We survey shallow offshore oil and gas fields, and we build and maintain our own field equipment. We need a small torpedo-shaped autonomous underwater vehicle, with a transport cradle, that swims in a swarm to its station and records seismic data there. It records lying on the sea bed or hanging in mid-water, with no motor or fan running. Between stations it dives, climbs and turns on the spot.

Two people carry it by hand over a boat's side. It works in salt water with sand about, near ropes that must not foul it. Crews charge it and read it out on deck without opening the hull. If it leaks, runs flat or loses its controller, it must surface by itself and be findable. A visible action by the crew must arm it.

It must take our stock parts: sensors and cable fittings with M10 studs that seal on their faces, three geophones of 25.4 × 32 mm, an eight-pin charging and data lead, and 25 mm tie-down webbing.

| Target | Value |
|---|---|
| Volume | 30 a year |
| Depth | 100 m |
| Vehicle length, width | at most 1,450 mm, 440 mm |
| Mass with cradle | at most 32 kg |
| Cruise | 1.2 m/s for 2 h |
| Dive and climb angle, when weightless in water | 20° |
| Silent recording | 24 h |
| Lies still on the sea bed | current of 0.25 m/s from any side |
| Emergency lift, heaviest state, 100 ml of water inside | at least 2 N |
| Water it can be balanced for | 1,000 to 1,029 kg/m³ |
| Load on each hand-hold | 150 N |
| Cost of parts and work | €18,000 each |

# The design

**What the sea asks**

At 100 m the pressure is 1,025 × 9.81 × 100 = 1.01 MPa. A vehicle that hangs in water weighs what it displaces, so the mass limit is also a volume limit. At 1.2 m/s, with 0.047 m² of hull and duct frontage and a cautious drag coefficient of 0.8, drag is 0.5 × 1,025 × 1.2² × 0.047 × 0.8 = 28 N.

**Holding depth in silence**

| Choice | Taken | Rejected |
|---|---|---|
| Depth and pitch | piston that takes in sea water, sliding battery | fins: no force at rest. Vertical thrusters: they must run while it records |
| Piston's place | flooded nose | inside the hull: the 252 mm cylinder would bring 1,286 mm to about 1,540 behind the same nose |
| Thrusters' place | fork behind the tail, 396 mm over the guards | beside the hull: 2 × (100 + 13 + 53 + 50 + 6) = 444 mm |
| Hull | aluminium tube 200 × 5 | PVC: needs about 11 mm of wall for a factor of two, which leaves a radius of 89 mm |

Two thrusters instead of four also serve the cost aim.

**A hull sized by its batteries**

Two 75 mm packs lie side by side, 36 mm below the axis for stability. They reach a radius of √(38.5² + 36²) + 37.5 = 90.2 mm, inside the tube's 95. A 220 mm tube would displace 4 litres more and bring the mass to 33 kg.

The tube buckles at about 2.42 × 69,000 × (5/195)^2.5 / (0.92 × 2.8) = 6.8 MPa. The screws set the wall: where the bore is relieved 3.5 mm remains, and a sunk M5 head takes 3.15.

Each joint between tube, ring and caps has two O-rings squeezed by 20 %. All radial screws lie on their wet side, in a relief that keeps the rings off the hole edges. The rear cap's 14 mm plate sees 1.24 × 1.01 × (87/14)² = 48 MPa. Holes may triple that to 145, against a yield of 240.

**Forces on the three drives**

| Axis | Needs | Has |
|---|---|---|
| Thrusters | 28 N together | 50 N each at 0.4 N m; about 14 N m in yaw if thrust astern equals thrust ahead |
| Piston | 6.4 kN from the sea, about 0.5 from seals | 8.9 kN |
| Battery slide | 27 N with the nose straight down | 600 N |

The piston has a 90 mm bore and an 80 mm stroke: 509 ml, or 261 g either side of neutral. Its 15 N m gear motor turns a Tr14 × 2 screw. At a friction of 0.2 this gives 15 / (0.0065 × 0.259) = 8.9 kN. The screw locks itself, so holding depth costs no current. A 51100 thrust bearing takes the sea's load into the cylinder base. At 8 rpm a full stroke takes five minutes.

The sled weighs about 2.7 kg and moves 45 mm each way. That shifts the centre of gravity by 2.7 × 45 / 26 = 4.7 mm. With gravity about 9 mm below buoyancy, the vehicle pitches by some 27°. A full cylinder uses over half of this travel: its 261 g lie some 0.43 m ahead of the centre, and the piston's own shift aft makes up for only a third of that.

The thruster motors run flooded on plastic bushes, so no shaft seal can leak. Each thrust of 50 N acts 59.5 mm outside the middle of its fork arm and bends it with 3 N m, about 3 MPa at the screw holes. Bent rods from hull to duct lead ropes past at the sides; on top, the mast's upright bow and the rear handle's upright front leg can still catch one and need ramps.

**Lifting without piercing the hull**

Four clamped bands carry two handles, so no handle screw enters the dry tube. With 150 N at mid-span, a grip sees 150 × 113 / 4 = 4.2 N m, about 9 MPa. The first and last bands rest in the cradle's saddles.

**Coming home by itself**

A steel weight hangs on a release magnet in the nose: 98.5 cm³ × (7.85 − 1.025) = 672 g in the sea. A larger piston would hold the vehicle better on the bottom, but could outweigh this reserve. The rescue circuit has its own controller and runs from either battery. It reads two leak probes and starts pinger, strobe and radio. Whether the mast clears the water on 2.5 N of lift must still be worked out. A magnetic key on the tail, tied to the cradle, keeps the vehicle off until it is pulled.

**Making thirty a year**

| Pieces | Material | Process and what it asks |
|---|---|---|
| Hull tube | 6061-T6 | standard drawn tube, sawn, ends bored, anodised |
| Caps, rear ring, cylinder, piston | 6061-T6 | turned; seals and lead-ins in round sections |
| Nose | HDPE | rotomoulded; even wall, openings cut later |
| Tail cover | ABS | turned, milled, painted |
| Fork, handles, ducts, propellers | ASA | printed solid, without tooling; solid walls keep the trim constant with depth |
| Bands | 5052-H32 | cut, rolled, edges brushed, powder coated |
| Rack discs, sled plates | acetal | routed from plate |
| Shafts, guards, trim discs | 316 | turned, bent or sawn |
| Floats | rigid foam | flat slices, laser cut |
| Cradle | HDPE, 6061-T6 rails | routed and sawn |

Drawn tube and prints without moulds serve the cost aim. Motors, bearings, seals, batteries, sensors, modem, computer, controllers and connectors are bought.

**Leads that let the hull open**

The front end's leads cross to the rack through two blind-mate connectors as the cap goes home. Thruster cables follow the fork into the tail and plug into the rear cap, with slack to draw the cover back by 100 mm. Three 2.5 mm² wires feed each thruster socket. The charging and data socket stands under an opening in the nose; diodes keep its charging pins dead. With the key in, the vehicle charges but can't be read out, as computer and recorder are off too: the charger must also feed both.

**Order of assembly and service**

Build the piston engine on the front cap. Build the rack on four rods screwed into the rear ring, then slide on the tube and fit the front end. Put in the recorder's battery, plug in and close the rear cap, and test by vacuum. Bands, handles, trim discs, nose and tail follow. With the tail off, the rear cap comes out alone. For the main batteries the rear handle and the last band, which covers the ring's screws, come off too, and the rack comes out with the ring. Fuses and memory card also need the hull opened.

**Check against the brief**

| Target | Verdict |
|---|---|
| 30 a year | met: only the nose needs a mould |
| 100 m | to be tested under pressure; the sums above hold for tube and rear cap. The front cap, bored to 76 mm and loaded by the piston, needs its own sum first |
| Length, width | met: 1,286 and 396 mm |
| Mass | not shown: 29 kg is an estimate, less than a tenth under 32; all parts must be weighed |
| Cruise | to be tested. 28 N × 1.2 m/s at 25 % efficiency, plus 15 W, is about 150 W; 532 Wh last 3.5 h |
| 20° pitch | to be tested; 27° estimated, or about 24° one way if the trim is a disc out at one end |
| 24 h recording | met on the bottom: 104 Wh at 1.5 W last 70 h. Hanging to be tested; drift will need piston corrections between records |
| 0.25 m/s from any side | missed: across the hull drag is about 6 N, its weight on the bottom 2.6 N. It holds to about 0.13 m/s and must land head to the current. Any side asks for 2.6 × (0.25/0.13)² = 9.6 N on the bottom, or 3.7 times the piston's volume. At the present bore that adds 80 × 2.7 = 216 mm of stroke and takes the vehicle past 1,450, so before release it needs a wider piston with a stronger drive, a heavier drop weight and more battery shift to level it. Whether all this keeps within length and mass must still be shown |
| Emergency lift | to be tested, with the release: 672 − 261 − 103 − 49 g of trim error leaves 2.5 N |
| Water density | to be tested in pool and sea. 21 discs of 49 g are fitted, eleven more fit, and a pool takes 14 off |
| 150 N per hand-hold | to be tested: proof-load both. If one carrier lets go, the whole vehicle may hang on one band. At 1.5 mm this would bend it to about 150 MPa, against a yield of 160, so the bands are 2 mm thick: 150 × (1.5/2)² = 84 MPa |
| €18,000 | not costed: prices and hours must be added up before release |
| Stock parts | met: 10.2 mm holes for M10 studs, three 25.6 mm geophone seats, an eight-pin socket, 25 mm straps |

Other points stay open. With a full cylinder the nose rises only about 10°, by estimate, so the vehicle empties before it climbs. A leak past the piston may reach 120 ml before a probe trips, which leaves 2.3 N of emergency lift. The release magnet lets go only within a band of current, so the rescue circuit ramps its pulse up. Some plugs on the control board are alike: each bears the name of its socket, and is checked before power whenever it has been unplugged. They still need keys that differ. The model does not yet include the changes that the current on the sea bed calls for: it still has the 90 mm piston with its present drive, drop weight and battery shift.

design.py (build123d, millimetres) builds the pieces and their assembly, and ends with product, the parts list, where each made piece names the folder of its shop programs. Part 1 of 5:

FILE: design.py
"""Seismic swarm AUV on its cradle. X runs aft from the front edge of the hull tube, -Y is port."""

from math import atan2, cos, degrees, hypot, pi, radians, sin, sqrt, tan
from typing import NamedTuple

from build123d import *


# Every screw that goes into metal is set with medium thread locker, except those of the anodes, which need bare contact.

# Hull
AXIS_Z = 250  # hull axis above the floor
HULL_R = 100
TUBE_WALL = 5  # drawn tube 200 x 5
SEAL_R = 95.5  # its ends are bored to 191 H8 for the seals
TUBE_LENGTH = 558
RING_LENGTH = 60
HULL_END = TUBE_LENGTH + RING_LENGTH
SLIP = 0.05  # a spigot's radius is this much under its bore's
PRINT_GAP = 0.2  # room on each side of a printed seat
EDGE = 0.5  # broken edge
LEAD, LEAD_RISE = 2.75, 1  # 20 degree lead-in for an O-ring
CAP_RELIEF, RING_RELIEF = 14, 46  # so far in, past its screw holes, a sealing bore is wider than the O-rings
LAND = LEAD_RISE - 0.15  # a spigot is this much thicker there
NOSE_LEAD = 2  # at 30 degrees
SIX = range(0, 360, 60)  # hull screws, in degrees from the top toward port
SCREW_SUNK = 0.3  # countersunk heads lie this far under a round skin

# Grooves: width, depth. An O-ring at rest (by its cord) is squeezed by 20 %, the thinnest by 27 %, one that slides by 13 %
GROOVES = {3.5: (4.7, 2.8), 2.5: (3.3, 2), 1.5: (2, 1.1), "sliding": (4.7, 3.05), "wiper": (4, 3), "band": (6, 1.5)}

# End caps: X from the tube's end inward
CAP_FLANGE = 8
CAP_SPIGOT = 38
CAP_PLATE = 14
CAP_WET = CAP_SPIGOT - CAP_PLATE
CAP_RIM = 26  # outer end of the rim that carries nose or tail cover
CAP_CUP_R = 87
CAP_GROOVES = (20, 28)
TUBE_SCREW_X = 9.5
COVER_SCREW_X = -17
PORT_HOLE = 10.2  # for M10 penetrators and bulkhead sockets
FRONT_PORT_R = 69
FRONT_PORTS = {"mast": -32, "transducer": 62, "magnet": 98, "depth": -62, "hydrophone": -98, "socket": 32}
FRONT_ANODE = 80
REAR_PORTS = {"port": (-52, -38), "starboard": (52, -38), "pinger": (0, -64), "reed": (0, 64), "vacuum": (-48, 36), "relief": (48, 36)}
MAST_LEAD_HOLE, MAST_LEAD_SLOT = 6, 13  # the tube's slot is open, so that the cap comes out with the lead in it
LEAD_BUSH = 11  # it stands into that slot and clocks the cap
THRUSTER_PLUG, SIGNAL_PLUG = (12, 16, 36), (8, 12, 28)  # on the rear cap: thread, across, long
SOCKET_NOSE, PLUG_MOUTH = 19, 9  # from the cap's face

# Rear ring: X from the seam aft
RING_SPIGOT = 68
RING_BORE_R = 90
RING_GROOVES = (-64, -56.5)
RIB_R, RIB_WIDTH = 79, 14  # inner rib, which keeps the screw holes blind and carries the rack
RING_BAY_R, RING_SHOULDER = 92.5, 4  # bore behind the rib, which ends so far aft of the seam

# Nose and tail cover: X from the rim aft
NOSE_LENGTH = 288
NOSE_ROWS = [(0, 100), (52, 99), (132, 91.5), (202, 75.5), (252, 53.5), (277, 31.5)]  # ahead of the rim, radius
NOSE_VENT, NOSE_VENT_X = 27, -34
NOSE_TIP_HOLE = 4
COVER_WALL, NOSE_WALL = 5, 5.5
COVER_SEAT = 19  # length of the bore that sits on the cap
TAIL_STRAIGHT = 31
TAIL_DOME = 108
TAIL_CABLE_HOLE = THRUSTER_PLUG[1] + 1  # the plug passes through
TAIL_CABLE_X, TAIL_CABLE_R, TAIL_CABLE_ANGLE, TAIL_CABLE_SLANT = 78, 91, 104, 60
TAIL_DRAIN, TAIL_DRAIN_X = 12, 45
TAIL_VENT, TAIL_VENT_X, TAIL_VENT_ANGLE = 6, 24, -14  # lets the air out as the tail floods
BULKHEAD = 8

# Fork: X from its root aft
FORK_X = 735
FORK_ROWS = [(0, 69, 16), (45, 71, 16), (90, 78, 17), (135, 86, 19), (180, 89, 20)]  # arm: station, flank, half height
FORK_LENGTH = 226
FORK_ARM = 13
FORK_ROOT = 32
FORK_WEB = 12
FORK_BLEND = 3  # where the web meets arms, root and cross bar
FORK_BAR_X, FORK_BAR, FORK_BAR_HALF = 138, 22, 11  # cross bar: middle, width, half height
FORK_SCREWS = [(y, z) for y in (-42, 42) for z in (-8, 8)]
FORK_HALF, FORK_FLANK = FORK_ROWS[0][2], FORK_ROWS[-1][1]
THRUSTER_CABLE = 5.5
CABLE_TIE = (3.6, 1)  # wide, thick
CABLE_TIES = {"Front cable tie": (97, 79.3, 17.3, -7), "Rear cable tie": (153, 88, 19.7, 0)}  # station, the arm's flank and half height, the cable's height

# Thrusters: X from the duct's leading edge aft, +Y toward the fork
THRUSTER_X, THRUSTER_Y = 922, 142
DUCT_R, DUCT_THROAT, DUCT_LENGTH = 50, 40, 42
HUB_R = 20
PAD_Y = THRUSTER_Y - FORK_FLANK
PAD_X, PAD_SQUARE = 23, 19  # thruster foot: four M3 on a 19 square
ARM_X, ARM_BLOCK, ARM_R = 7, 8, 45  # the base's arms end in blocks let into the duct
STRUT = 3
REAR_HUB, REAR_HUB_WELL = 6, 2.4
BASE_FRONT, BASE_BACK, BASE_END = -6, 7, 25  # hub faces and end of the bearing tube
FRONT_CONE, REAR_CONE = 36, 26
CONE_SCREW_R = 13
SHAFT_D, SHAFT, BUSH_D = 5, 47, 7
CLIP_GROOVE_D, CLIP_D, CLIP, CLIP_END = 3.2, 7, 0.6, 2  # DIN 6799 clip, and the shaft's end behind the disc
STATOR_X, STATOR_STACK, STATOR_R, STATOR_BORE = 11, 12, 14, 10
ROTOR_X, ROTOR_R, ROTOR_BORE_R, AIR_GAP = 9, 17.8, 16.3, 0.4
END_PLAY = 0.2
DISC_X, DISC = BASE_END + 1 + END_PLAY, 4  # the shaft's disc, which carries magnet ring and propeller
DISC_SCREW_R, DISC_BOSS_R = 11, 4.5
COLLAR_R, COLLAR = 6.5, 5
PROPELLER_R, PROPELLER_PITCH, BLADE_SWEEP, BLADE_X = 38, 90, 40, 22.5
BLADE_ROWS = [(18.5, 3), (28, 2.6), (39, 2.2)]  # radius, thickness
PROPELLER_END = 3

# Guards
GUARD_D, GUARD_BEND_R, GUARD_ANGLE = 6, 40, 45
GUARD_FLAT, GUARD_HOLE_AT = 14, 7
GUARD_FIRST = 22  # straight before the first bend
GUARD_DUCT_X = 24

# Handles and bands
BANDS = (78, 210, 377, 516)
BAND_WIDTH, BAND_SHEET, BAND_BEND_R = 20, 2, 2.5  # one band bears the whole vehicle if a carrier lets go
BAND_EDGE_R = 0.4  # the cut edges are brushed round
EAR_Y, EAR_TOP, EAR_WIDTH, EAR_ANGLE = 1.5, 112, 16, 6  # the band's ends turn up inside the handle's leg
LUG_Y, LUG_HEEL, LUG_TOP = 8, 117, 124  # two lugs lie in the ears' bends and rock on their heels
DRAW_SCREW_X, DRAW_SCREW_Z = 4, 107.5  # 0.25 N m on each of two screws draws a band to 500 N
LEG_SCREW_Y, LEG_SCREW_Z = 11, 119
HANDLE_TOP, GRIP = 152, 13
LEG, LEG_HALF, GRIP_HALF = 26, 15, 10
HANDLE_CORNER = 20
GRIP_ROUND = 5
MAST_FOOT = [(0, 0), (24, 28), (91, 13)]  # half outline: bow, shoulder, heel
MAST_CROWN = [(3, 0), (25, 26), (84, 10)]
MAST_SHOULDER, MAST_HEEL, MAST_EDGE = 14, 2, 1.5  # radii of its blends
MAST_X, MAST_LID, MAST_LID_END, MAST_WINDOW = 28, 3, 66, 12
MAST_SCREWS = [(44, -14), (44, 14), (55, 0)]
ANTENNA_R, ANTENNA = 16, 22
ANTENNA_SOCKET, ANTENNA_PLUG = (8, 6), (10, 16)  # across, long

# Start key on the tail
KEY_X, KEY_ANGLE = 657, 8
KEY_BLOCK = (28, 26, 13)  # along, across, above the skin
KEY_D, KEY_LENGTH, KEY_IN, KEY_RISE = 8, 60, 20, 7
KEY_SCREWS = [(-7, 8.5), (7, -8.5)]
REED_D, REED, REED_X = 6, 10, -7  # under the magnet's inner pole, where the field is strongest; it only falls as the key is drawn
KEY_VENT = 2  # lets air and water out of the key's bore
KEY_RING = (12, 1)  # across, wire

# Cradle
SADDLES = (77, 506)  # front faces of the two plates
CRADLE_PLATE = 12
CRADLE_HALF = 124
CRADLE_TOP = 240
RAIL = (12, 35)
RAIL_SCREWS = (8, 27)  # below the top
FLOOR_SCREWS = (-99, -33, 33, 99)
EYE_Y, EYE_RISE, EYE_R = 110, 27, 13
EYE_IN = 30  # thread in the plate
STRAP_WIDTH, STRAP = 25, 1.5
STRAP_SCREW_Z = 220
STRAP_FOLD_R = 5  # the short straps fold down over their screws
STRAP_X = (155, 486)

# Buoyancy engine, in the hull's coordinates with the piston drawn right back
STROKE = 80  # 509 ml in all
CYLINDER_R, CYLINDER_BORE_R = 50, 45
BASE_FLANGE, BASE_SPIGOT, BASE_PILOT_R = 10, 24, 38
MOUNT_PILOT = 1.5
CYLINDER_BACK = CAP_WET - BASE_FLANGE
BASE_FACE = CYLINDER_BACK - BASE_SPIGOT
REAR_STOP = BASE_FACE - 1  # the nut meets the screw's own collar, so that no bearing feels the stop
BASE_TAIL = CAP_SPIGOT - MOUNT_PILOT
NUT_HUB, NUT_FLANGE, NUT_BODY = (28, 5), (46, 6), (24, 20)  # Tr14 x 2 bronze nut: across, long
NUT_SCREW_R = 18
GUIDE_DISC, GUIDE_D, GUIDE_R, GUIDE_LENGTH, GUIDE_IN = 8, 10, 33, 120, 20
STEM, PISTON_HEAD = 82, 32
PISTON_GROOVES = {"wiper": (2.5,), "sliding": (8.7, 23.3), "band": (15.4,)}  # from the crown
GUIDE_X = REAR_STOP - NUT_HUB[1] - NUT_FLANGE[1]  # rear face of the guide disc
HEAD_SPIGOT, HEAD_FLANGE, HEAD_PLATE = 14, 6, 15
HEAD_FACE = GUIDE_X - GUIDE_DISC - STEM - PISTON_HEAD - STROKE  # the piston's front stop
CYLINDER_FRONT = HEAD_FACE - HEAD_SPIGOT
CYLINDER_SCREW_IN, CYLINDER_RELIEF = 7, 10.5
SCREEN_R, SCREEN = 38, 1  # keeps sand out of the bore
FOUR, EIGHT = range(45, 360, 90), [22.5 + 45 * k for k in range(8)]
LEAD_SCREW_D, LEAD_SCREW_PITCH, LEAD_SCREW_FRONT, JOURNAL = 14, 2, -125, 10
THRUST_X = 5  # bearing 51100, 10 x 24 x 9
MOUNT_R, MOUNT_FLANGE, MOUNT_FLANGE_R, MOUNT_WALL, MOUNT_SCREW_R = 25, 6, 42, 5, 30
PISTON_MOTOR_X = 79
DRAIN_D, DRAIN_R = 6, 31  # through base and mount: a leak at the piston runs out of the lower to the front probe, air passes the upper
WAIST_R, WAIST = 16, (18, 76)  # the stem is turned down between these distances from its end
DRIVE_KEY, KEYWAY_SHAFT, KEYWAY_HUB = (3, 16), 1.8, 1.4  # DIN 6885 A: square, long; depths
KEYWAY = DRIVE_KEY[0] + 0.04  # D10 in the hub

# Gear motors: gearbox across and long, motor and encoder long, shaft across and long, boss across and high,
# bolt circle, thread and its depth, and the flat's depth from the far side and its length
PISTON_MOTOR = dict(d=42, gear=61, can=67, encoder=14, shaft=10, out=22, boss=25, boss_high=2.5, pcd=32, thread=4, deep=8)
SLED_MOTOR = dict(d=28, gear=33, can=38, encoder=0, shaft=6, out=16, boss=16, boss_high=2, pcd=22, thread=3, deep=5, flat=5.5, cut=12)

# Rack
DISCS = (90, 227, 480)  # front faces
RACK_DISC, RACK_R = 8, 94
ROD_R, ROD_ANGLES = (RIB_R + RING_BORE_R) / 2, (30, -30, 82, -82)  # in the rear ring's rib, so that the rear cap comes out by itself
ROD_LENGTH, ROD_IN = 440, 12
SPACER_D, SPACER_WALL = 8, 1
TRAY_Z, TRAY, TRAY_HALF = 24, 3, 84
TAB_Y, TAB = 50, (7, 20)
UPPER_WINDOW, LOWER_WINDOW = (59, 46, 26), (48, -36, 40)  # y, z, across
HARNESS_Z = {"power": 50, "quiet": 76}  # two drawer connectors, which mate as the front cap goes home
HARNESS_BODY, HARNESS_FLANGE, HARNESS_PITCH = (37, 10), (56, 14, 2), 47  # wide, high, thick; between the screws
HARNESS_NOSE, HARNESS_TAIL, HARNESS_STANDOFF = 11.5, 10, 35  # they leave 1.5 each way for the scatter of the rack's length
STANDOFF = 6
BOARD = 1.6
BOARD_Z = TRAY_Z + TRAY + STANDOFF
BOARD_HOLE, BOARD_INSET = 3.2, 4  # the screw holes: across, from the edges
COMPUTER_HOLES = [(x, y) for x in (-39, 19) for y in (-24.5, 24.5)]  # Raspberry Pi pattern: M2.5 on 58 x 49
BOARDS = {  # middle x, y, length, width
    "Recorder board": (162, 40, 96, 64), "Acoustic modem": (149, -40, 90, 56),
    "Control board": (294, -38, 100, 68), "Computer": (294, 38, 85, 56), "Power board": (416, 0, 116, 92),
}
PLUGS = {  # from each board's middle
    "Power board": {
        "port pack": (-46, -22), "starboard pack": (-46, 22), "port thruster": (47, -24), "starboard thruster": (47, 24), "charge": (-50, 0), "control": (-5, 0), "reed": (50, 0),
        "recorder battery": (-42, 39), "recorder": (-13, 42),
    },
    "Control board": {
        "piston": (-30, -28), "sled": (-14, -28), "magnet": (-2, -28), "front leak": (10, -28), "pinger": (22, -28), "rear leak": (34, -28),
        "computer": (-30, 28), "fan": (-14, 28), "wire": (0, 28), "thrusters": (16, 28), "mast": (30, 28), "power": (44, 0),
    },
    "Recorder board": {"x": (-42, -17), "y": (-42, -6), "z": (-42, 5), "hydrophone": (-42, 16), "battery": (42, 12), "computer": (42, -8)},
    "Computer": {"mast": (-20, 23), "depth": (-28, 6), "recorder": (-28, -24.5), "modem": (-16, -24.5), "control": (-2, -24.5), "compass": (10, -24.5)},
    "Acoustic modem": {"transducer": (-40, 0), "computer": (40, 0)},
}
JACK, JACK_MOUTH = (32, 9, 21, 15, 14), (14, 11.9, 8.4)  # the computer's RJ45: x, y, long, wide, high; deep, wide, high
PLUG_Z = 0.5  # cables end this far above a board
XH_PITCH = 2.5  # JST XH plugs
LEAK_BOARD, LEAK_SCREW, LEAK_WASHER = (34, 18), 12, 3
LEAK_CORNER = (12, 4)  # wide, high: the lower corners are cut off, so that they lie inside the rim of the disc
LEAK_Z = (-84, -78.5)  # on the first and the last disc, down in the bilge: 40 ml of water reach the first
FAN_Z, FAN, FAN_PITCH = 55, (40, 10), 32
COMPASS_Z, COMPASS, COMPASS_PITCH = 72, (10, 34, 20), 26

# Battery sled
TRAVEL = 90
PACK_R, PACK_LENGTH, PACK_Y, PACK_Z = 37.5, 141, 38.5, -36
SLED_PLATE, SLED_R, PACK_SEAT = 15, 93, 10
PAD, PAD_SET = 3, 2  # foam pads, squeezed by a third, take up the scatter of the packs' length
SLED_X = DISCS[1] + RACK_DISC + TRAVEL / 2  # front face at mid travel
TIE_LENGTH = PACK_LENGTH - 2 * (PACK_SEAT - PAD_SET)
TIE_D, TIES = 8, [(-79, -9), (79, -9), (-22, -82), (22, -82)]  # beside and below the packs, so that the plates stay square
BEAM, BEAM_Z = 16, 6
SLED_SCREW_Z, SLED_SCREW_D, SLED_SCREW_PITCH = -72, 8, 1.5
SLED_NUT_R, SLED_NUT_FLANGE, SLED_NUT_BARREL, SLED_NUT_SCREW_R = 11, 3.5, (10.2, 8), 8
WIRE_AT, WIRE_SENSOR, WIRE_SCREW = (21, 6), 22, 7
ANCHOR_FLATS, ANCHOR, ANCHOR_STUD, ANCHOR_HOLE = 5.5, 5, 8, 9  # the wire's end is screwed into the sled, and at the aft stop lies in a hole of the rear disc
RESERVE, RESERVE_Z, HOLDER_WALL, HOLDER_EAR_Y = (66, 74, 38), -33, 2.4, 46  # the recorder's own battery
RESERVE_SOCKET, RESERVE_SOCKET_X = (5, 10, 6), 28  # XT30

# Sensors and fittings
GEOPHONE_D, GEOPHONE, GEOPHONE_IN = 25.4, 32, 30
BLOCK, BLOCK_Z = (35, 104, 35), -60
GEOPHONE_Y = 35
BLOCK_SCREWS = [(-17, -51), (17, -51)]
TRANSDUCER_R, TRANSDUCER, TRANSDUCER_SCREW_R = 20, 34, 11
WEIGHT_X, WEIGHT_R, WEIGHT = -65, 35, 28
MAGNET_R, MAGNET = 15, 18
WEIGHT_CUP_R, WEIGHT_CUP = MAGNET_R + 1.5, 9
BRACKET_SHEET, BRACKET_BEND_R = 3, 3
BRACKET_TOP, BRACKET_BOTTOM, BRACKET_SCREW_Z = -51, -78, -70  # the socket's bracket is turned over, to the top of the cylinder
WEIGHT_BRACKET = dict(front=WEIGHT_X - MAGNET_R, width=40, pitch=20)
CHARGE_X = NOSE_VENT_X - CAP_FLANGE  # the charging socket stands under the nose's opening
CHARGE_BODY, CHARGE_BARREL, CHARGE_SCREW = (22, 18, 14), (15.5, 30), 6  # along, across, high; across, high with its blanking plug
CHARGE_TAB, CHARGE_EYE = (10, 3, 8), 3  # the blanking plug's tab has an eye for a pull loop
SOCKET_BRACKET = dict(front=CHARGE_X - 13, width=24, pitch=12)
FLOAT, FLOAT_BACK = 20, -60
ARCHES = {  # slices round the cylinder from aft to fore, each 3 clear of the nose's moulded inside: radius, half angle
    "Rear float": (89, 119), "Second float": (87.5, 145), "Third float": (85.5, 170), "Float": (82.5, 170),
    "Fifth float": (79, 170), "Sixth float": (74.5, 170), "Nose float": (69, 170),
}
TAIL_FLOATS, TAIL_FLOAT_R, TAIL_FLOAT_Z = 3, 69, 16  # above the fork's screws
TRIM_D, TRIM, TRIM_STUD, TRIM_IN = 32, 9, 88, 7  # a disc weighs 49 g in water, and each stud has room for eight
TRIM_STACKS = (5, 4, 6, 6)  # on the two front and the two rear studs, in the sea; 14 discs come off for a pool
FRONT_TRIM, REAR_TRIM = (-135, 135), [(-30, -62), (30, -62)]
ANODE_R, ANODE = 11, 8
ESC, ESC_AT, ESC_SCREW = (9, 25, 50), [(-15, 12), (15, 12)], 21
ESC_BODY = (ESC[0], ESC[1] - 2, 2 * ESC_SCREW - 8)
ESC_SOCKETS, ESC_SOCKET = {"feed": (3, 16, 8), "signal": (-8.5, 5, 8)}, 6  # XT60 and JST PH: outboard of its middle, wide, high; how far they stand out
PHASE_LEAD, PHASE_PITCH = 3.5, 6  # silicone wire of 2.5 mm2; between the controller's bullet sockets
LOOP_R = 18  # a turn of this radius in each lead to the rear cap lets it be drawn back by 100 and unplugged


# ---------------------------------------------------------------- holes and places

PITCH = {2.5: 0.45, 3: 0.5, 4: 0.7, 5: 0.8, 6: 1}
CLEAR = {3: 3.4, 4: 4.5, 5: 5.5, 6: 6.6}
PILOT = {2.2: 1.7, 2.9: 2.3}  # for thread-forming screws
AFT, FORE, UP, DOWN, STARBOARD, PORT = (1, 0, 0), (-1, 0, 0), (0, 0, 1), (0, 0, -1), (0, 1, 0), (0, -1, 0)


class Bore(NamedTuple):
    """A hole: its mouth, its way in, the drill and its depth, and what follows the drill."""

    at: tuple
    along: tuple
    d: float
    depth: float
    tap: float = 0
    tap_depth: float = 0
    countersink: float = 0
    ream: float = 0
    flat: bool = False  # a flat floor in place of the drill's point


def tapped(at, along, m, depth):
    return Bore(at, along, m - PITCH[m], depth + 3 * PITCH[m], tap=m, tap_depth=depth)


def sunk(at, along, m, depth, under=0):
    """Clearance hole for an ISO 10642 screw, with its head so far under the face."""
    return Bore(at, along, CLEAR[m], depth, countersink=2.24 * m + 2 * under)


def pocket(at, along, d, depth):
    return Bore(at, along, d, depth, flat=True)


def drill(holes, above=1):
    """Cuts the holes into the part that is being built, from a little above their mouths."""
    for hole in holes:
        r = (hole.ream or hole.d) / 2
        mouth = max(hole.countersink, hole.tap, 2 * r) / 2
        steps = [(0, -above), (mouth, -above)]
        if hole.countersink:
            steps += [(mouth, 0), (r, mouth - r)]
        if hole.tap:
            steps += [(mouth, hole.tap_depth), (r, hole.tap_depth)]
        steps += [(r, hole.depth), (0, hole.depth + (0 if hole.flat else 0.6 * r))]
        plane = Plane(hole.at, z_dir=hole.along)
        outline = Wire.make_polygon([plane.from_local_coords((a, 0, b)) for a, b in steps])
        revolve(Face(outline), Axis(hole.at, hole.along), mode=Mode.SUBTRACT)


def around(x, angle, r=HULL_R):
    """A point at station x, so many degrees from the top toward port."""
    return (x, -r * sin(radians(angle)), r * cos(radians(angle)))


def inward(angle):
    return around(0, angle, -1)


def half_section(points):
    """The sketch that a round piece is revolved from: (x, radius) corner by corner."""
    with BuildSketch() as sketch:
        Polygon(*points, align=None)
    return sketch.sketch


def sealing_mouth(x, way, r, relief):
    """The mouth of a sealing bore, from outside in: broken edge, relief and lead-in."""
    steps = [(0, r + LEAD_RISE + EDGE), (EDGE, r + LEAD_RISE), (relief, r + LEAD_RISE), (relief + LEAD, r)]
    return [(x + way * deep, radius) for deep, radius in steps]


def spigot(x, way, r, relief, length):
    """The spigot for such a bore, from its root to its tip: the screws' land, the seals' land and a lead-in."""
    steps = [(0, r + LAND), (relief - 1, r + LAND), (relief - 1 + LEAD, r - SLIP), (length - LEAD, r - SLIP), (length, r - SLIP - LEAD_RISE)]
    return [(x + way * deep, radius) for deep, radius in steps]


def grooves(starts, bore_r, kind):
    """The sections of grooves in a spigot for that bore."""
    width, depth = GROOVES[kind]
    with BuildSketch() as sketch:
        with Locations([(x, bore_r - depth) for x in starts]):
            Rectangle(width, depth + 1, align=Align.MIN)
    return sketch.sketch


def disc_at(x, r, y=0, z=0):
    """A circle across the X axis."""
    with BuildSketch(Plane.YZ.offset(x)) as sketch:
        with Locations((y, z)):
            Circle(r)
    return sketch.sketch


# ---------------------------------------------------------------- hull

RING_SCREW_X = BANDS[3] - TUBE_LENGTH  # these screws lie under the last band
TUBE_BORE_R = HULL_R - TUBE_WALL
TUBE_ENDS = [(0, 1, CAP_RELIEF, CAP_SPIGOT + 1), (TUBE_LENGTH, -1, RING_RELIEF, RING_SPIGOT + 1)]  # station, way in, depths of relief and sealing bore
RUN_OUT = LEAD * (SEAL_R - TUBE_BORE_R) / LEAD_RISE
TUBE_HOLES = [
    *[sunk(around(TUBE_SCREW_X, a), inward(a), 5, TUBE_WALL + 1, SCREW_SUNK) for a in SIX[1:]],
    *[sunk(around(BANDS[3], a), inward(a), 5, TUBE_WALL + 1, SCREW_SUNK) for a in SIX],
]


def make_hull_tube():
    front, rear = ([*sealing_mouth(x, way, SEAL_R, relief), (x + way * deep, SEAL_R), (x + way * (deep + RUN_OUT), TUBE_BORE_R)] for x, way, relief, deep in TUBE_ENDS)
    with BuildPart() as tube:
        extrude(disc_at(0, HULL_R), TUBE_LENGTH)
        revolve(half_section([(0, 0), *front, *rear[::-1], (TUBE_LENGTH, 0)]), Axis.X, mode=Mode.SUBTRACT)
        with Locations((0, 0, HULL_R)):
            Box(2 * MAST_LEAD_SLOT, MAST_LEAD_HOLE, 3 * TUBE_WALL, mode=Mode.SUBTRACT)
        drill(TUBE_HOLES)
    return tube.part


RING_OUTSIDE = [*spigot(0, -1, SEAL_R, RING_RELIEF, RING_SPIGOT)[::-1], (0, HULL_R - EDGE), (EDGE, HULL_R), (RING_LENGTH, HULL_R)]
RIB_FRONT, RIB_BACK = RING_SCREW_X - RIB_WIDTH / 2, RING_SCREW_X + RIB_WIDTH / 2
RING_INSIDE = [
    *sealing_mouth(RING_LENGTH, -1, SEAL_R, CAP_RELIEF), (RING_SHOULDER + SEAL_R - RING_BAY_R, SEAL_R), (RING_SHOULDER, RING_BAY_R),
    (RIB_BACK, RING_BAY_R), (RIB_BACK, RIB_R), (RIB_FRONT, RIB_R), (RIB_FRONT, RING_BORE_R), (-RING_SPIGOT, RING_BORE_R),
]
RODS = [around(0, a, ROD_R)[1:] for a in ROD_ANGLES]
RIB_HOLES = [tapped((RIB_FRONT, y, z), AFT, 5, RIB_WIDTH + 2) for y, z in RODS]
RING_HOLES = [
    *[tapped(around(RING_SCREW_X, a, SEAL_R + LAND), inward(a), 5, 10) for a in SIX],
    *[sunk(around(RING_LENGTH - TUBE_SCREW_X, a), inward(a), 5, TUBE_WALL + 1, SCREW_SUNK) for a in SIX],
]


def make_rear_ring():
    with BuildPart() as ring:
        revolve(half_section(RING_OUTSIDE + RING_INSIDE), Axis.X)
        revolve(grooves(RING_GROOVES, SEAL_R, 3.5), Axis.X, mode=Mode.SUBTRACT)
        drill(RING_HOLES + RIB_HOLES)
    return ring.part


COVER_BORE_R = HULL_R - COVER_WALL
CAP_RIM_R = COVER_BORE_R - PRINT_GAP
CAP_OUTSIDE = [
    (-CAP_RIM, CAP_RIM_R - 1), (1 - CAP_RIM, CAP_RIM_R), (-CAP_FLANGE, CAP_RIM_R), (-CAP_FLANGE, HULL_R), (0, HULL_R),
    *spigot(0, 1, SEAL_R, CAP_RELIEF, CAP_SPIGOT),
]
CAP_CUP = [(CAP_WET, CAP_CUP_R), (EDGE - CAP_RIM, CAP_CUP_R), (-CAP_RIM, CAP_CUP_R + EDGE)]
COVER_SCREW_HOLES = [tapped(around(COVER_SCREW_X, a, CAP_RIM_R), inward(a), 5, 10) for a in SIX]
FRONT_CAP_RADIAL = [
    *COVER_SCREW_HOLES,
    *[tapped(around(TUBE_SCREW_X, a, SEAL_R + LAND), inward(a), 5, 11) for a in SIX[1:]],
    Bore(around(TUBE_SCREW_X, 0, SEAL_R + LAND), DOWN, MAST_LEAD_HOLE, 11),
]
REAR_CAP_RADIAL = [
    *COVER_SCREW_HOLES,
    *[tapped(around(TUBE_SCREW_X, a, SEAL_R + LAND), inward(a), 5, 11) for a in SIX],
    *[tapped(around(COVER_SCREW_X, a, CAP_RIM_R), inward(a), 4, 10) for a in (90, 270)],
]
HARNESS_SCREWS = [(side * HARNESS_PITCH / 2, z) for z in HARNESS_Z.values() for side in (-1, 1)]
BRACKET_SCREWS = [(side * size["pitch"] / 2, turn * BRACKET_SCREW_Z) for size, turn in ((WEIGHT_BRACKET, 1), (SOCKET_BRACKET, -1)) for side in (-1, 1)]
FRONT_CAP_PORTS = [
    *[Bore(around(CAP_SPIGOT, a, FRONT_PORT_R), FORE, PORT_HOLE, CAP_PLATE + 1) for a in FRONT_PORTS.values()],
    *[tapped((CAP_SPIGOT, y, z), FORE, 4, 8) for y, z in BLOCK_SCREWS],
    *[tapped((CAP_SPIGOT, y, z), FORE, 3, 7.5) for y, z in HARNESS_SCREWS],
]
FRONT_CAP_WET = [
    *[tapped(at, AFT, 4, 8) for at in [around(CAP_WET, FRONT_ANODE, FRONT_PORT_R), *[(CAP_WET, y, z) for y, z in BRACKET_SCREWS]]],
    *[tapped(around(CAP_WET, a, FRONT_PORT_R), AFT, 5, TRIM_IN + 1) for a in FRONT_TRIM],
]
REAR_CAP_PORTS = [
    *[Bore((CAP_SPIGOT, y, z), FORE, PORT_HOLE, CAP_PLATE + 1) for y, z in REAR_PORTS.values()],
    *[tapped((CAP_SPIGOT, y, z + dz), FORE, 3, 7.5) for y, z in ESC_AT for dz in (-ESC_SCREW, ESC_SCREW)],
]
REAR_CAP_WET = [tapped((CAP_WET, 0, 0), AFT, 4, 8), *[tapped((CAP_WET, y, z), AFT, 5, TRIM_IN + 1) for y, z in REAR_TRIM]]
CAP_BORE = [(CAP_SPIGOT, BASE_PILOT_R + EDGE), (CAP_SPIGOT - EDGE, BASE_PILOT_R), (CAP_WET + LEAD, BASE_PILOT_R), (CAP_WET, BASE_PILOT_R + LEAD_RISE)]


def end_cap(middle, holes):
    with BuildPart() as cap:
        revolve(half_section(CAP_OUTSIDE + middle + CAP_CUP), Axis.X)
        revolve(grooves(CAP_GROOVES, SEAL_R, 3.5), Axis.X, mode=Mode.SUBTRACT)
        drill(holes)
    return cap.part


def make_front_cap():
    return end_cap(CAP_BORE, FRONT_CAP_RADIAL + FRONT_CAP_PORTS + FRONT_CAP_WET)


def make_rear_cap():
    return end_cap([(CAP_SPIGOT, 0), (CAP_WET, 0)], REAR_CAP_RADIAL + REAR_CAP_PORTS + REAR_CAP_WET)


# ---------------------------------------------------------------- nose, tail and fork

COVER_HOLE_X = COVER_SCREW_X + CAP_FLANGE  # from the rim toward the tip


def half_dome(x, length, r):
    """A quarter ellipse that starts at x with radius r; a negative length points forward."""
    with BuildSketch() as sketch:
        with Locations((x, 0)):
            Ellipse(abs(length), r)
            Rectangle(abs(length), r, align=(Align.MIN if length > 0 else Align.MAX, Align.MIN), mode=Mode.INTERSECT)
    return sketch.sketch


def nose_section(wall):
    """Half the nose's outline, or of the room so far inside it."""
    length = NOSE_LENGTH - wall
    with BuildSketch() as sketch:
        with BuildLine():
            Spline(*[(-x * length / NOSE_LENGTH, r * (HULL_R - wall) / HULL_R) for x, r in NOSE_ROWS], (-length, 0), tangents=[(-1, 0), (0, -1)])
            Polyline((-length, 0), (0, 0), (0, HULL_R - wall))
        make_face()
    return sketch.sketch


NOSE_HOLES = [*[sunk(around(COVER_HOLE_X, a), inward(a), 5, COVER_WALL + 1, SCREW_SUNK) for a in SIX], Bore((-NOSE_LENGTH, 0, 0), AFT, NOSE_TIP_HOLE, 10)]
NOSE_OPENINGS = [
    pocket(around(NOSE_VENT_X, 0), DOWN, NOSE_VENT, 10),
    pocket(around(WEIGHT_X + CAP_FLANGE, 180), UP, 2 * WEIGHT_R + 4, 21),  # the drop weight falls out here
]


def make_nose():
    with BuildPart() as nose:
        revolve(nose_section(0), Axis.X)
        revolve(nose_section(NOSE_WALL), Axis.X, mode=Mode.SUBTRACT)
        revolve(half_section([(0, 0), (-COVER_SEAT, 0), (-COVER_SEAT, COVER_BORE_R), (-NOSE_LEAD, COVER_BORE_R), (0, COVER_BORE_R + NOSE_LEAD * tan(radians(30)))]), Axis.X, mode=Mode.SUBTRACT)
        drill(NOSE_HOLES + NOSE_OPENINGS)
    return nose.part


TAIL_X = HULL_END + CAP_FLANGE
TAIL_SEAT = FORK_X - TAIL_X
KEY_PLANE = Plane(around(KEY_X - TAIL_X, KEY_ANGLE), x_dir=AFT, z_dir=around(0, KEY_ANGLE, 1))
PINGER_CABLE_Z = -FORK_HALF - 10
TAIL_CABLE_HOLES = {  # the thrusters' cables come in slanting forward
    side: Bore(around(TAIL_CABLE_X, -side * TAIL_CABLE_ANGLE, TAIL_CABLE_R), around(-cos(radians(TAIL_CABLE_SLANT)), -side * TAIL_CABLE_ANGLE, -sin(radians(TAIL_CABLE_SLANT))), TAIL_CABLE_HOLE, 11)
    for side in (-1, 1)
}
TAIL_HOLES = [
    *[Bore((TAIL_SEAT, y, z), FORE, CLEAR[5], BULKHEAD + 1) for y, z in FORK_SCREWS],
    Bore((TAIL_SEAT - BULKHEAD, 0, PINGER_CABLE_Z), AFT, SIGNAL_PLUG[1] + 1, 40),
    *[sunk(around(-COVER_HOLE_X, a), inward(a), 5, COVER_WALL + 1, SCREW_SUNK) for a in SIX],
    *[Bore(around(-COVER_HOLE_X, a), inward(a), CLEAR[4], COVER_WALL + 1) for a in (90, 270)],
    *TAIL_CABLE_HOLES.values(),
    Bore(around(TAIL_DRAIN_X, 180), UP, TAIL_DRAIN, 10),
    Bore(around(TAIL_VENT_X, TAIL_VENT_ANGLE), inward(TAIL_VENT_ANGLE), TAIL_VENT, COVER_WALL + 1),
    Bore(tuple(KEY_PLANE.from_local_coords((REED_X, 0))), inward(KEY_ANGLE), REED_D + 0.1, 8),
    *[Bore(tuple(KEY_PLANE.from_local_coords(p)), inward(KEY_ANGLE), PILOT[2.2], 8) for p in KEY_SCREWS],
]
FORK_SLOT = 2 * (FORK_HALF + PRINT_GAP)


def make_tail_cover():
    with BuildPart() as cover:
        extrude(disc_at(0, HULL_R), TAIL_STRAIGHT)
        revolve(half_dome(TAIL_STRAIGHT, TAIL_DOME, HULL_R), Axis.X)
        with BuildSketch() as room:
            add(half_dome(TAIL_STRAIGHT, TAIL_DOME - COVER_WALL, COVER_BORE_R))
            Polygon((0, 0), (TAIL_STRAIGHT, 0), (TAIL_STRAIGHT, COVER_BORE_R), (1, COVER_BORE_R), (0, COVER_BORE_R + 1), align=None)
            Rectangle(TAIL_SEAT - BULKHEAD, HULL_R, align=Align.MIN, mode=Mode.INTERSECT)
        revolve(axis=Axis.X, mode=Mode.SUBTRACT)
        with Locations((TAIL_SEAT, 0, 0)):  # the slot that locates the fork
            Box(TAIL_DOME, 2 * HULL_R, FORK_SLOT, align=(Align.MIN, Align.CENTER, Align.CENTER), mode=Mode.SUBTRACT)
        drill(TAIL_HOLES)
    return cover.part


def fork_plan(start, end):
    """The fork seen from above between two stations, out to the middle of its arms."""
    middle = [(x, flank - FORK_ARM / 2) for x, flank, _ in FORK_ROWS]
    with BuildSketch() as plan:
        Polygon(*[(x, -y) for x, y in middle], *middle[::-1], align=None)
        with Locations((start, 0)):
            Rectangle(end - start, 2 * HULL_R, align=(Align.MIN, Align.CENTER), mode=Mode.INTERSECT)
    return plan.sketch


PAD_SCREWS = [(PAD_X + a * PAD_SQUARE / 2, b * PAD_SQUARE / 2) for a in (-1, 1) for b in (-1, 1)]
FORK_INSIDE = FORK_FLANK - FORK_ARM


def make_fork():
    with BuildPart() as fork:
        sections = []
        for x, flank, half in FORK_ROWS:
            with BuildSketch(Plane.YZ.offset(x)) as section:
                with Locations((flank - FORK_ARM / 2, 0)):
                    RectangleRounded(FORK_ARM, 2 * half, 5)
            sections.append(section.sketch)
        loft()
        extrude(sections[-1], FORK_LENGTH - FORK_ROWS[-1][0])
        mirror(about=Plane.XZ)
        extrude(fork_plan(0, FORK_ROOT), FORK_HALF - 1, both=True)
        extrude(fork_plan(FORK_ROOT, FORK_BAR_X), FORK_WEB / 2, both=True)
        with BuildSketch(Plane.XZ):
            with Locations((FORK_BAR_X, 0)):
                RectangleRounded(FORK_BAR, 2 * FORK_BAR_HALF, FORK_BLEND / 2)
        extrude(amount=FORK_INSIDE + 2, both=True)
        fillet(fork.faces().filter_by(Plane.XY).sort_by(lambda face: abs(face.center().Z))[:2].edges(), FORK_BLEND)
        station_x, flank, *_ = CABLE_TIES["Front cable tie"]
        with Locations([(station_x, side * (flank - FORK_ARM - 2), 0) for side in (-1, 1)]):  # ways for the cable ties
            Box(CABLE_TIE[0] + 2, 5, 2 * FORK_WEB, mode=Mode.SUBTRACT)
        drill([pocket((0, y, z), AFT, 6, 8) for y, z in FORK_SCREWS])  # heat-set inserts M5
        drill([pocket((0, y, z), AFT, CLEAR[5], 11) for y, z in FORK_SCREWS])
        drill([Bore((FORK_BAR_X, 0, FORK_BAR_HALF), DOWN, PORT_HOLE, 2 * FORK_BAR_HALF + 1)])
        for side in (1, -1):
            drill([Bore((THRUSTER_X - FORK_X + x, side * FORK_INSIDE, z), (0, side, 0), CLEAR[3], FORK_ARM + 1) for x, z in PAD_SCREWS])
    return fork.part


# Guard, from its front end: X aft, Y outward from the rod's axis there
GUARD_X = TAIL_X - COVER_HOLE_X - GUARD_HOLE_AT
GUARD_OUT = THRUSTER_Y + DUCT_R - HULL_R
GUARD_LENGTH = THRUSTER_X + GUARD_DUCT_X + GUARD_HOLE_AT - GUARD_X
GUARD_TANGENT = GUARD_BEND_R * tan(radians(GUARD_ANGLE / 2))
GUARD_KNEES = [(GUARD_FIRST + GUARD_TANGENT, 0), (GUARD_FIRST + GUARD_TANGENT + GUARD_OUT / tan(radians(GUARD_ANGLE)), GUARD_OUT)]
GUARD_TAB = (0.4 * GUARD_D, 1.96 * GUARD_D)  # the hammered ends: thick, wide
GUARD_RUN_OUT = 1.2 * GUARD_D
GUARD_HOLES = [Bore((x, y - GUARD_D / 2, 0), STARBOARD, CLEAR[4], GUARD_D) for x, y in ((GUARD_HOLE_AT, 0), (GUARD_LENGTH - GUARD_HOLE_AT, GUARD_OUT))]


def make_guard():
    thick, wide = GUARD_TAB
    round_from = GUARD_FLAT + GUARD_RUN_OUT
    with BuildPart() as guard:
        with BuildLine() as path:
            FilletPolyline((round_from, 0), *GUARD_KNEES, (GUARD_LENGTH - round_from, GUARD_OUT), radius=GUARD_BEND_R)
        sweep(disc_at(round_from, GUARD_D / 2), path.line)
        for end, y, way in ((0, 0, 1), (GUARD_LENGTH, GUARD_OUT, -1)):
            with BuildSketch(Plane.YZ.offset(end + way * GUARD_FLAT)) as tab:
                with Locations((y + (thick - GUARD_D) / 2, 0)):
                    Rectangle(thick, wide)
            face = tab.sketch.faces()[0]
            loft([face, disc_at(end + way * round_from, GUARD_D / 2, y).faces()[0]])
            extrude(face, GUARD_FLAT, dir=(-way, 0, 0))
        drill(GUARD_HOLES)
    return guard.part


# ---------------------------------------------------------------- bands, handles and key

BAND_BEND_CENTRE = (EAR_Y + BAND_SHEET + BAND_BEND_R, sqrt((HULL_R + BAND_SHEET + BAND_BEND_R) ** 2 - (EAR_Y + BAND_SHEET + BAND_BEND_R) ** 2))
EAR_HOLES = [Bore((x, -EAR_Y - BAND_SHEET, DRAW_SCREW_Z), STARBOARD, CLEAR[3], LUG_Y) for x in (-DRAW_SCREW_X, DRAW_SCREW_X)]

def make_band():
    cy, cz = BAND_BEND_CENTRE
    reach = HULL_R + BAND_SHEET + BAND_BEND_R
    touch = lambda r: (cy * r / reach, cz * r / reach)
    with BuildPart() as band:
        with BuildSketch(Plane.YZ):
            with BuildLine():
                for r, y, bend in ((HULL_R, EAR_Y, BAND_BEND_R + BAND_SHEET), (HULL_R + BAND_SHEET, EAR_Y + BAND_SHEET, BAND_BEND_R)):
                    ThreePointArc((0, -r), (r, 0), touch(r))
                    RadiusArc(touch(r), (y, cz), bend)
                    Line((y, cz), (y, EAR_TOP))
                Line((EAR_Y, EAR_TOP), (EAR_Y + BAND_SHEET, EAR_TOP))
                Line((0, -HULL_R), (0, -HULL_R - BAND_SHEET))
            make_face()
            mirror(about=Plane.YZ)
        extrude(amount=BAND_WIDTH / 2, both=True)
        for x in (-BAND_WIDTH - EAR_WIDTH / 2, EAR_WIDTH / 2):  # the ears are narrower than the hoop
            with BuildSketch(Plane.YZ.offset(x)) as notch:
                Polygon((0, 0), *[around(0, a, 2 * HULL_R)[1:] for a in (-EAR_ANGLE, EAR_ANGLE)], align=None)
            extrude(notch.sketch, BAND_WIDTH, mode=Mode.SUBTRACT)
        rims = band.edges().filter_by(GeomType.CIRCLE).group_by(Axis.X)
        fillet(rims[0] + rims[-1], BAND_EDGE_R)
        drill(EAR_HOLES)
    return band.part


LUG_HOLES = [
    Bore((DRAW_SCREW_X, LUG_Y, DRAW_SCREW_Z), PORT, CLEAR[3], LUG_Y),
    tapped((-DRAW_SCREW_X, LUG_Y, DRAW_SCREW_Z), PORT, 3, LUG_Y), tapped((0, LUG_Y, LEG_SCREW_Z), PORT, 4, LUG_Y + 2),
]


def lug_outline():
    ear, foot, ramp = EAR_Y + BAND_SHEET, BAND_BEND_CENTRE[1] - BAND_BEND_R, LUG_HEEL - EAR_Y - BAND_SHEET
    with BuildSketch(Plane.YZ) as outline:
        Polygon((ear, foot), (LUG_Y, foot), (LUG_Y, LUG_TOP), (0, LUG_TOP), (0, LUG_HEEL), (ear, ramp), align=None)
        fillet(outline.vertices().sort_by_distance((ear, foot))[0], BAND_BEND_R)
        fillet(outline.vertices().sort_by_distance((ear, ramp))[0], 3.5)
    return outline.sketch


def make_band_lug():
    with BuildPart() as lug:
        extrude(lug_outline(), EAR_WIDTH / 2, both=True)
        drill(LUG_HOLES)
    return lug.part


HANDLE_FOOT = HULL_R - 5  # the legs are drawn down to here, then hollowed to the hull


def handle_body(side_view):
    """A bow with that side view, which tapers toward the top, its edges rounded."""
    with BuildPart() as bow:
        with BuildSketch(Plane.XZ) as side:
            Polygon(*side_view, align=None)
            fillet(side.vertices().filter_by(lambda v: v.Y > HANDLE_FOOT + 1), 6)
        extrude(amount=LEG_HALF, both=True)
        with BuildSketch(Plane.YZ):
            Polygon((-LEG_HALF, HANDLE_FOOT), (LEG_HALF, HANDLE_FOOT), (GRIP_HALF, HANDLE_TOP + 1), (-GRIP_HALF, HANDLE_TOP + 1), align=None)
        extrude(amount=TUBE_LENGTH, both=True, mode=Mode.INTERSECT)
        fillet([e for e in bow.edges() if abs(e.center().Y) > GRIP_HALF - 1 and e.center().Z > HANDLE_FOOT + 1], GRIP_ROUND)
    return bow.part


def band_seat(x):
    """Hollows a leg for the band, for its lugs and for the heads of their screws."""
    extrude(disc_at(x, HULL_R + BAND_SHEET + 2 * PRINT_GAP), BAND_WIDTH / 2 + 2 * PRINT_GAP, both=True, mode=Mode.SUBTRACT)
    with Locations((x, 0, HANDLE_FOOT)):
        for half, top in ((LUG_Y + PRINT_GAP, LUG_TOP + 1), (LUG_Y + 2.2, EAR_TOP - 1)):
            Box(EAR_WIDTH + 2 * PRINT_GAP, 2 * half, top - HANDLE_FOOT, align=(Align.CENTER, Align.CENTER, Align.MIN), mode=Mode.SUBTRACT)
    drill([Bore((x, -HULL_R, LEG_SCREW_Z), STARBOARD, CLEAR[4], 2 * HULL_R)])
    drill([pocket((x, side * HULL_R, LEG_SCREW_Z), (0, -side, 0), 8.2, HULL_R - LEG_SCREW_Y) for side in (-1, 1)])


def mast_plan(half, z):
    """A round bow, and flat flanks from its shoulders to the grip."""
    bow, shoulder, heel = half
    with BuildSketch(Plane.XY.offset(z)) as plan:
        with BuildLine():
            flanks = Polyline(shoulder, heel, (heel[0], -heel[1]), (shoulder[0], -shoulder[1]))
            ThreePointArc(flanks @ 1, bow, shoulder)
        make_face()
        fillet(plan.vertices().group_by(Axis.X)[0], MAST_SHOULDER)
        fillet(plan.vertices().group_by(Axis.X)[-1], MAST_HEEL)
    return plan.sketch


def mast_block():
    with BuildPart() as block:
        loft([mast_plan(MAST_FOOT, HANDLE_FOOT), mast_plan(MAST_CROWN, HANDLE_TOP)])
        fillet(block.edges().group_by(Axis.Z)[-1], MAST_EDGE)
        extrude(disc_at(-1, HULL_R), TUBE_LENGTH, mode=Mode.SUBTRACT)
        fillet(block.faces().sort_by(Axis.Z)[0].edges(), 1)
    return block.part


LID_Z = HANDLE_TOP - MAST_LID
MAST_PILOTS = [Bore((x, y, LID_Z), DOWN, PILOT[2.2], 9) for x, y in MAST_SCREWS]


def make_front_handle():
    start, end = MAST_LID_END + 4, BANDS[1] + LEG / 2
    with BuildPart() as handle:
        add(handle_body([
            (start, HANDLE_TOP - GRIP), (end - LEG, HANDLE_TOP - GRIP), (end - LEG, HANDLE_FOOT), (end, HANDLE_FOOT),
            (end, HANDLE_TOP - HANDLE_CORNER), (end - HANDLE_CORNER, HANDLE_TOP), (start, HANDLE_TOP),
        ]))
        add(mast_block())
        extrude(disc_at(-1, HULL_R), end + 2, mode=Mode.SUBTRACT)
        with Locations((MAST_LID_END, 0, LID_Z)):  # seat of the mast top
            Box(HULL_R, HULL_R, 2 * MAST_LID, align=(Align.MAX, Align.CENTER, Align.MIN), mode=Mode.SUBTRACT)
        drill([pocket((MAST_X, 0, LID_Z), DOWN, 2 * (ANTENNA_R + PRINT_GAP), ANTENNA)])
        drill(MAST_PILOTS)
        with BuildSketch(Plane.XY.offset(HANDLE_FOOT)):  # way for the antenna's lead and plug
            SlotCenterPoint((TUBE_SCREW_X + 10, 0), (MAST_X, 0), ANTENNA_PLUG[0] + 2)
        extrude(amount=LID_Z - ANTENNA - HANDLE_FOOT, mode=Mode.SUBTRACT)
        for x in BANDS[:2]:
            band_seat(x)
    return handle.part


def make_mast_top():
    with BuildPart() as top:
        add(mast_block())
        with Locations((MAST_LID_END - PRINT_GAP, 0, LID_Z)):
            Box(HULL_R, HULL_R, 2 * MAST_LID, align=(Align.MAX, Align.CENTER, Align.MIN), mode=Mode.INTERSECT)
        drill([Bore((MAST_X, 0, HANDLE_TOP), DOWN, MAST_WINDOW, MAST_LID + 1)])
        drill([Bore((x, y, HANDLE_TOP), DOWN, 2.6, MAST_LID + 1) for x, y in MAST_SCREWS])
    return top.part


def make_rear_handle():
    """X from the middle of its front leg."""
    span = BANDS[3] - BANDS[2]
    start, end = -LEG / 2, span + LEG / 2
    with BuildPart() as handle:
        add(handle_body([
            (start, HANDLE_FOOT), (start + LEG, HANDLE_FOOT), (start + LEG, HANDLE_TOP - GRIP), (end - LEG, HANDLE_TOP - GRIP),
            (end - LEG, HANDLE_FOOT), (end, HANDLE_FOOT), (end, HANDLE_TOP - HANDLE_CORNER), (end - HANDLE_CORNER, HANDLE_TOP),
            (start + HANDLE_CORNER, HANDLE_TOP), (start, HANDLE_TOP - HANDLE_CORNER),
        ]))
        extrude(disc_at(start - 1, HULL_R), end - start + 2, mode=Mode.SUBTRACT)
        for x in (0, span):
            band_seat(x)
    return handle.part


KEY_SCREW_SEAT = 3  # the heads of the block's two screws sit this far above the skin
KEY_BORES = [
    Bore((KEY_BLOCK[0] / 2, 0, KEY_RISE), FORE, KEY_D + 2 * PRINT_GAP, KEY_IN, countersink=KEY_D + 1.6),
    Bore((-KEY_BLOCK[0] / 2, 0, KEY_RISE), AFT, KEY_VENT, KEY_BLOCK[0] - KEY_IN),
]


def make_key_block():
    """Z out of the tail cover's skin, X aft."""
    length, width, height = KEY_BLOCK
    with BuildPart() as block:
        with BuildSketch(Plane.XY.offset(-2)):
            RectangleRounded(length, width, 4)
        extrude(amount=height + 2)
        fillet(block.edges().group_by(Axis.Z)[-1], 1)
        extrude(disc_at(-length, HULL_R, z=-HULL_R), 2 * length, mode=Mode.SUBTRACT)
        drill(KEY_BORES)
        drill([pocket((REED_X, 0, 0), UP, REED_D + 2 * PRINT_GAP, 1.5)])
        drill([Bore((x, y, height), DOWN, 2.6, height + 3) for x, y in KEY_SCREWS])
        drill([pocket((x, y, height), DOWN, 5, height - KEY_SCREW_SEAT) for x, y in KEY_SCREWS])
    return block.part


KEY_OUTSIDE = [(0, KEY_D / 2 - EDGE), (EDGE, KEY_D / 2), (KEY_LENGTH - 1, KEY_D / 2), (KEY_LENGTH, KEY_D / 2 - 1)]
KEY_MAGNET = (4, 8)  # across, long
KEY_MAGNET_SEAT = (KEY_MAGNET[0] + 0.1, KEY_MAGNET[1])  # room for the epoxy
KEY_GROOVE_X, KEY_EYE_X = 14, 28
KEY_HOLES = [Bore((KEY_EYE_X, -KEY_D / 2, 0), STARBOARD, 3.2, KEY_D + 1)]


def make_start_key():
    with BuildPart() as key:
        revolve(half_section([(0, 0), *KEY_OUTSIDE, (KEY_LENGTH, 0)]), Axis.X)
        revolve(grooves([KEY_GROOVE_X], KEY_D / 2 + PRINT_GAP, 1.5), Axis.X, mode=Mode.SUBTRACT)
        drill([pocket((0, 0, 0), AFT, *KEY_MAGNET_SEAT), *KEY_HOLES])
    return key.part


# ---------------------------------------------------------------- thruster

ARMS = range(0, 360, 90)
ARM_SEAT_R = 47.3  # under the heads of the arm screws


def make_duct():
    lip, tail = DUCT_R - 3, DUCT_R - 5
    with BuildPart() as duct:
        with BuildSketch():
            with BuildLine():
                Spline((0, lip), (3, DUCT_R - 0.5), (10, DUCT_R), tangents=[(0, 1), (1, 0)])
                TangentArc((10, DUCT_R), (DUCT_LENGTH, tail + 1), tangent=(1, 0))
                Polyline((DUCT_LENGTH, tail + 1), (DUCT_LENGTH, DUCT_THROAT + 3), (DUCT_LENGTH - 10, DUCT_THROAT), (16, DUCT_THROAT))
                Spline((16, DUCT_THROAT), (3, DUCT_THROAT + 4), (0, lip), tangents=[(-1, 0), (0, 1)])
            make_face()
        revolve(axis=Axis.X)
        with BuildSketch(Plane.YZ.offset(DUCT_LENGTH)):  # rear hub on four struts
            Circle(HUB_R)
            for angle in (45, -45):
                Rectangle(2 * DUCT_THROAT + 8, STRUT, rotation=angle)
        extrude(amount=-REAR_HUB)
        with BuildSketch(Plane((PAD_X, PAD_Y, 0), x_dir=AFT, z_dir=STARBOARD)):
            RectangleRounded(PAD_SQUARE + 8, PAD_SQUARE + 10, 4)
        extrude(amount=DUCT_THROAT + 3.5 - PAD_Y)
        with BuildSketch(Plane((GUARD_DUCT_X, -DUCT_R, 0), z_dir=PORT)):  # seat of the guard
            Circle(7)
        extrude(amount=-5)
        with BuildSketch(Plane.YZ):  # recesses for the base's arms
            for angle in (0, 90):
                Rectangle(2 * (ARM_R + PRINT_GAP), ARM_BLOCK + 2 * PRINT_GAP, rotation=angle)
        extrude(amount=ARM_X + ARM_BLOCK / 2, mode=Mode.SUBTRACT)
        drill([Bore(around(ARM_X, a, PAD_Y), inward(a), 3.2, 12) for a in ARMS])
        drill([pocket(around(ARM_X, a, PAD_Y), inward(a), 6, PAD_Y - ARM_SEAT_R) for a in ARMS])
        drill([pocket((x, PAD_Y, z), PORT, 4, 8) for x, z in PAD_SCREWS])  # heat-set inserts M3
        drill([pocket((GUARD_DUCT_X, -DUCT_R, 0), STARBOARD, 5, 7.5)])  # heat-set insert M4
        drill([Bore((DUCT_LENGTH - REAR_HUB, 0, 0), AFT, 3.2, REAR_HUB + 1), pocket((DUCT_LENGTH - REAR_HUB, 0, 0), AFT, 6, REAR_HUB_WELL)])
    return duct.part


STATOR_LEAD, STATOR_LEAD_Y = 1.5, 12  # three leads pass the base side by side
BUSH_SEATS = [Bore((BASE_FRONT, 0, 0), AFT, BUSH_D - 0.2, BASE_END - BASE_FRONT + 2, ream=BUSH_D)]


def make_thruster_base():
    with BuildPart() as base:
        revolve(half_section([
            (BASE_FRONT, BUSH_D / 2), (BASE_FRONT, HUB_R), (BASE_BACK, HUB_R), (BASE_BACK, STATOR_BORE / 2 + 1.5), (STATOR_X, STATOR_BORE / 2 + 1.5),
            (STATOR_X, STATOR_BORE / 2), (BASE_END, STATOR_BORE / 2), (BASE_END, BUSH_D / 2),
        ]), Axis.X)
        for angle in ARMS:
            sections = []
            for x, r, chord in ((BASE_FRONT + 6.5, HUB_R - 1, 11), (ARM_X, DUCT_THROAT + 1, ARM_BLOCK - 1)):
                with BuildSketch(Plane(around(x, angle, r), x_dir=AFT, z_dir=inward(angle))) as strut:
                    SlotOverall(chord, STRUT + 0.6)
                sections.append(strut.sketch)
            loft(sections)
            with BuildSketch(Plane(around(ARM_X, angle, ARM_R), x_dir=AFT, z_dir=inward(angle))) as block:
                Rectangle(ARM_BLOCK, ARM_BLOCK)
            extrude(block.sketch, ARM_R - DUCT_THROAT)
            with BuildSketch(Plane(around(ARM_X, angle, DUCT_THROAT), x_dir=AFT, z_dir=inward(angle))) as fairing:
                Rectangle(ARM_BLOCK, ARM_BLOCK)
            extrude(fairing.sketch, 5, taper=20)
        drill([pocket(around(ARM_X, a, ARM_R), inward(a), PILOT[2.9], ARM_BLOCK - 0.2) for a in ARMS])
        drill([pocket((BASE_FRONT, 0, z), AFT, PILOT[2.9], 10) for z in (-CONE_SCREW_R, CONE_SCREW_R)])
        drill([Bore((BASE_FRONT, STATOR_LEAD_Y, 0), AFT, 5, BASE_BACK - BASE_FRONT + 1)])  # the stator's leads, potted
    return base.part


CONE_SCREW_SEAT = 8  # ahead of the base
THRUSTER_CABLE_X = -7  # in the front cone


def make_front_cone():
    """X from the face that lies on the base."""
    with BuildPart() as cone:
        extrude(disc_at(0, HUB_R), -12)
        revolve(half_dome(-12, 12 - FRONT_CONE, HUB_R), Axis.X)
        revolve(half_section([(0, 0), (-18, 0), (-10, 8), (0, 8)]), Axis.X, mode=Mode.SUBTRACT)  # room for the collar
        drill([Bore((0, 0, z), FORE, 3.2, FRONT_CONE) for z in (-CONE_SCREW_R, CONE_SCREW_R)])
        drill([pocket((-FRONT_CONE, 0, z), AFT, 6.4, FRONT_CONE - CONE_SCREW_SEAT) for z in (-CONE_SCREW_R, CONE_SCREW_R)])
        with Locations([Rot(turn, 0, 0) * Pos(-22, 0, CONE_SCREW_R) for turn in (0, 180)]):  # the screws' wells run out to the side
            Box(FRONT_CONE, 6.4, HUB_R, align=(Align.MAX, Align.CENTER, Align.MIN), mode=Mode.SUBTRACT)
        with BuildSketch(Plane.XZ.offset(-HUB_R)):  # open toward the base, so that the cone goes on over the potted cable
            SlotCenterPoint((0, 0), (THRUSTER_CABLE_X, 0), THRUSTER_CABLE + 0.5)
        extrude(amount=HUB_R - 6, mode=Mode.SUBTRACT)
    return cone.part


def make_rear_cone():
    with BuildPart() as cone:
        with BuildSketch():
            with BuildLine():
                Spline((0, HUB_R), (REAR_CONE * 0.6, HUB_R * 0.66), (REAR_CONE, 0), tangents=[(1, -0.1), (0, -1)])
                Polyline((REAR_CONE, 0), (0, 0), (0, HUB_R))
            make_face()
        revolve(axis=Axis.X)
        drill([pocket((0, 0, 0), AFT, PILOT[2.9], 12)])
    return cone.part


PROPELLER_BACK = DISC_X + DISC + PROPELLER_END
DISC_SCREWS = [(0, -DISC_SCREW_R), (0, DISC_SCREW_R)]
DISC_VENTS = [(-DISC_SCREW_R, 0), (DISC_SCREW_R, 0)]
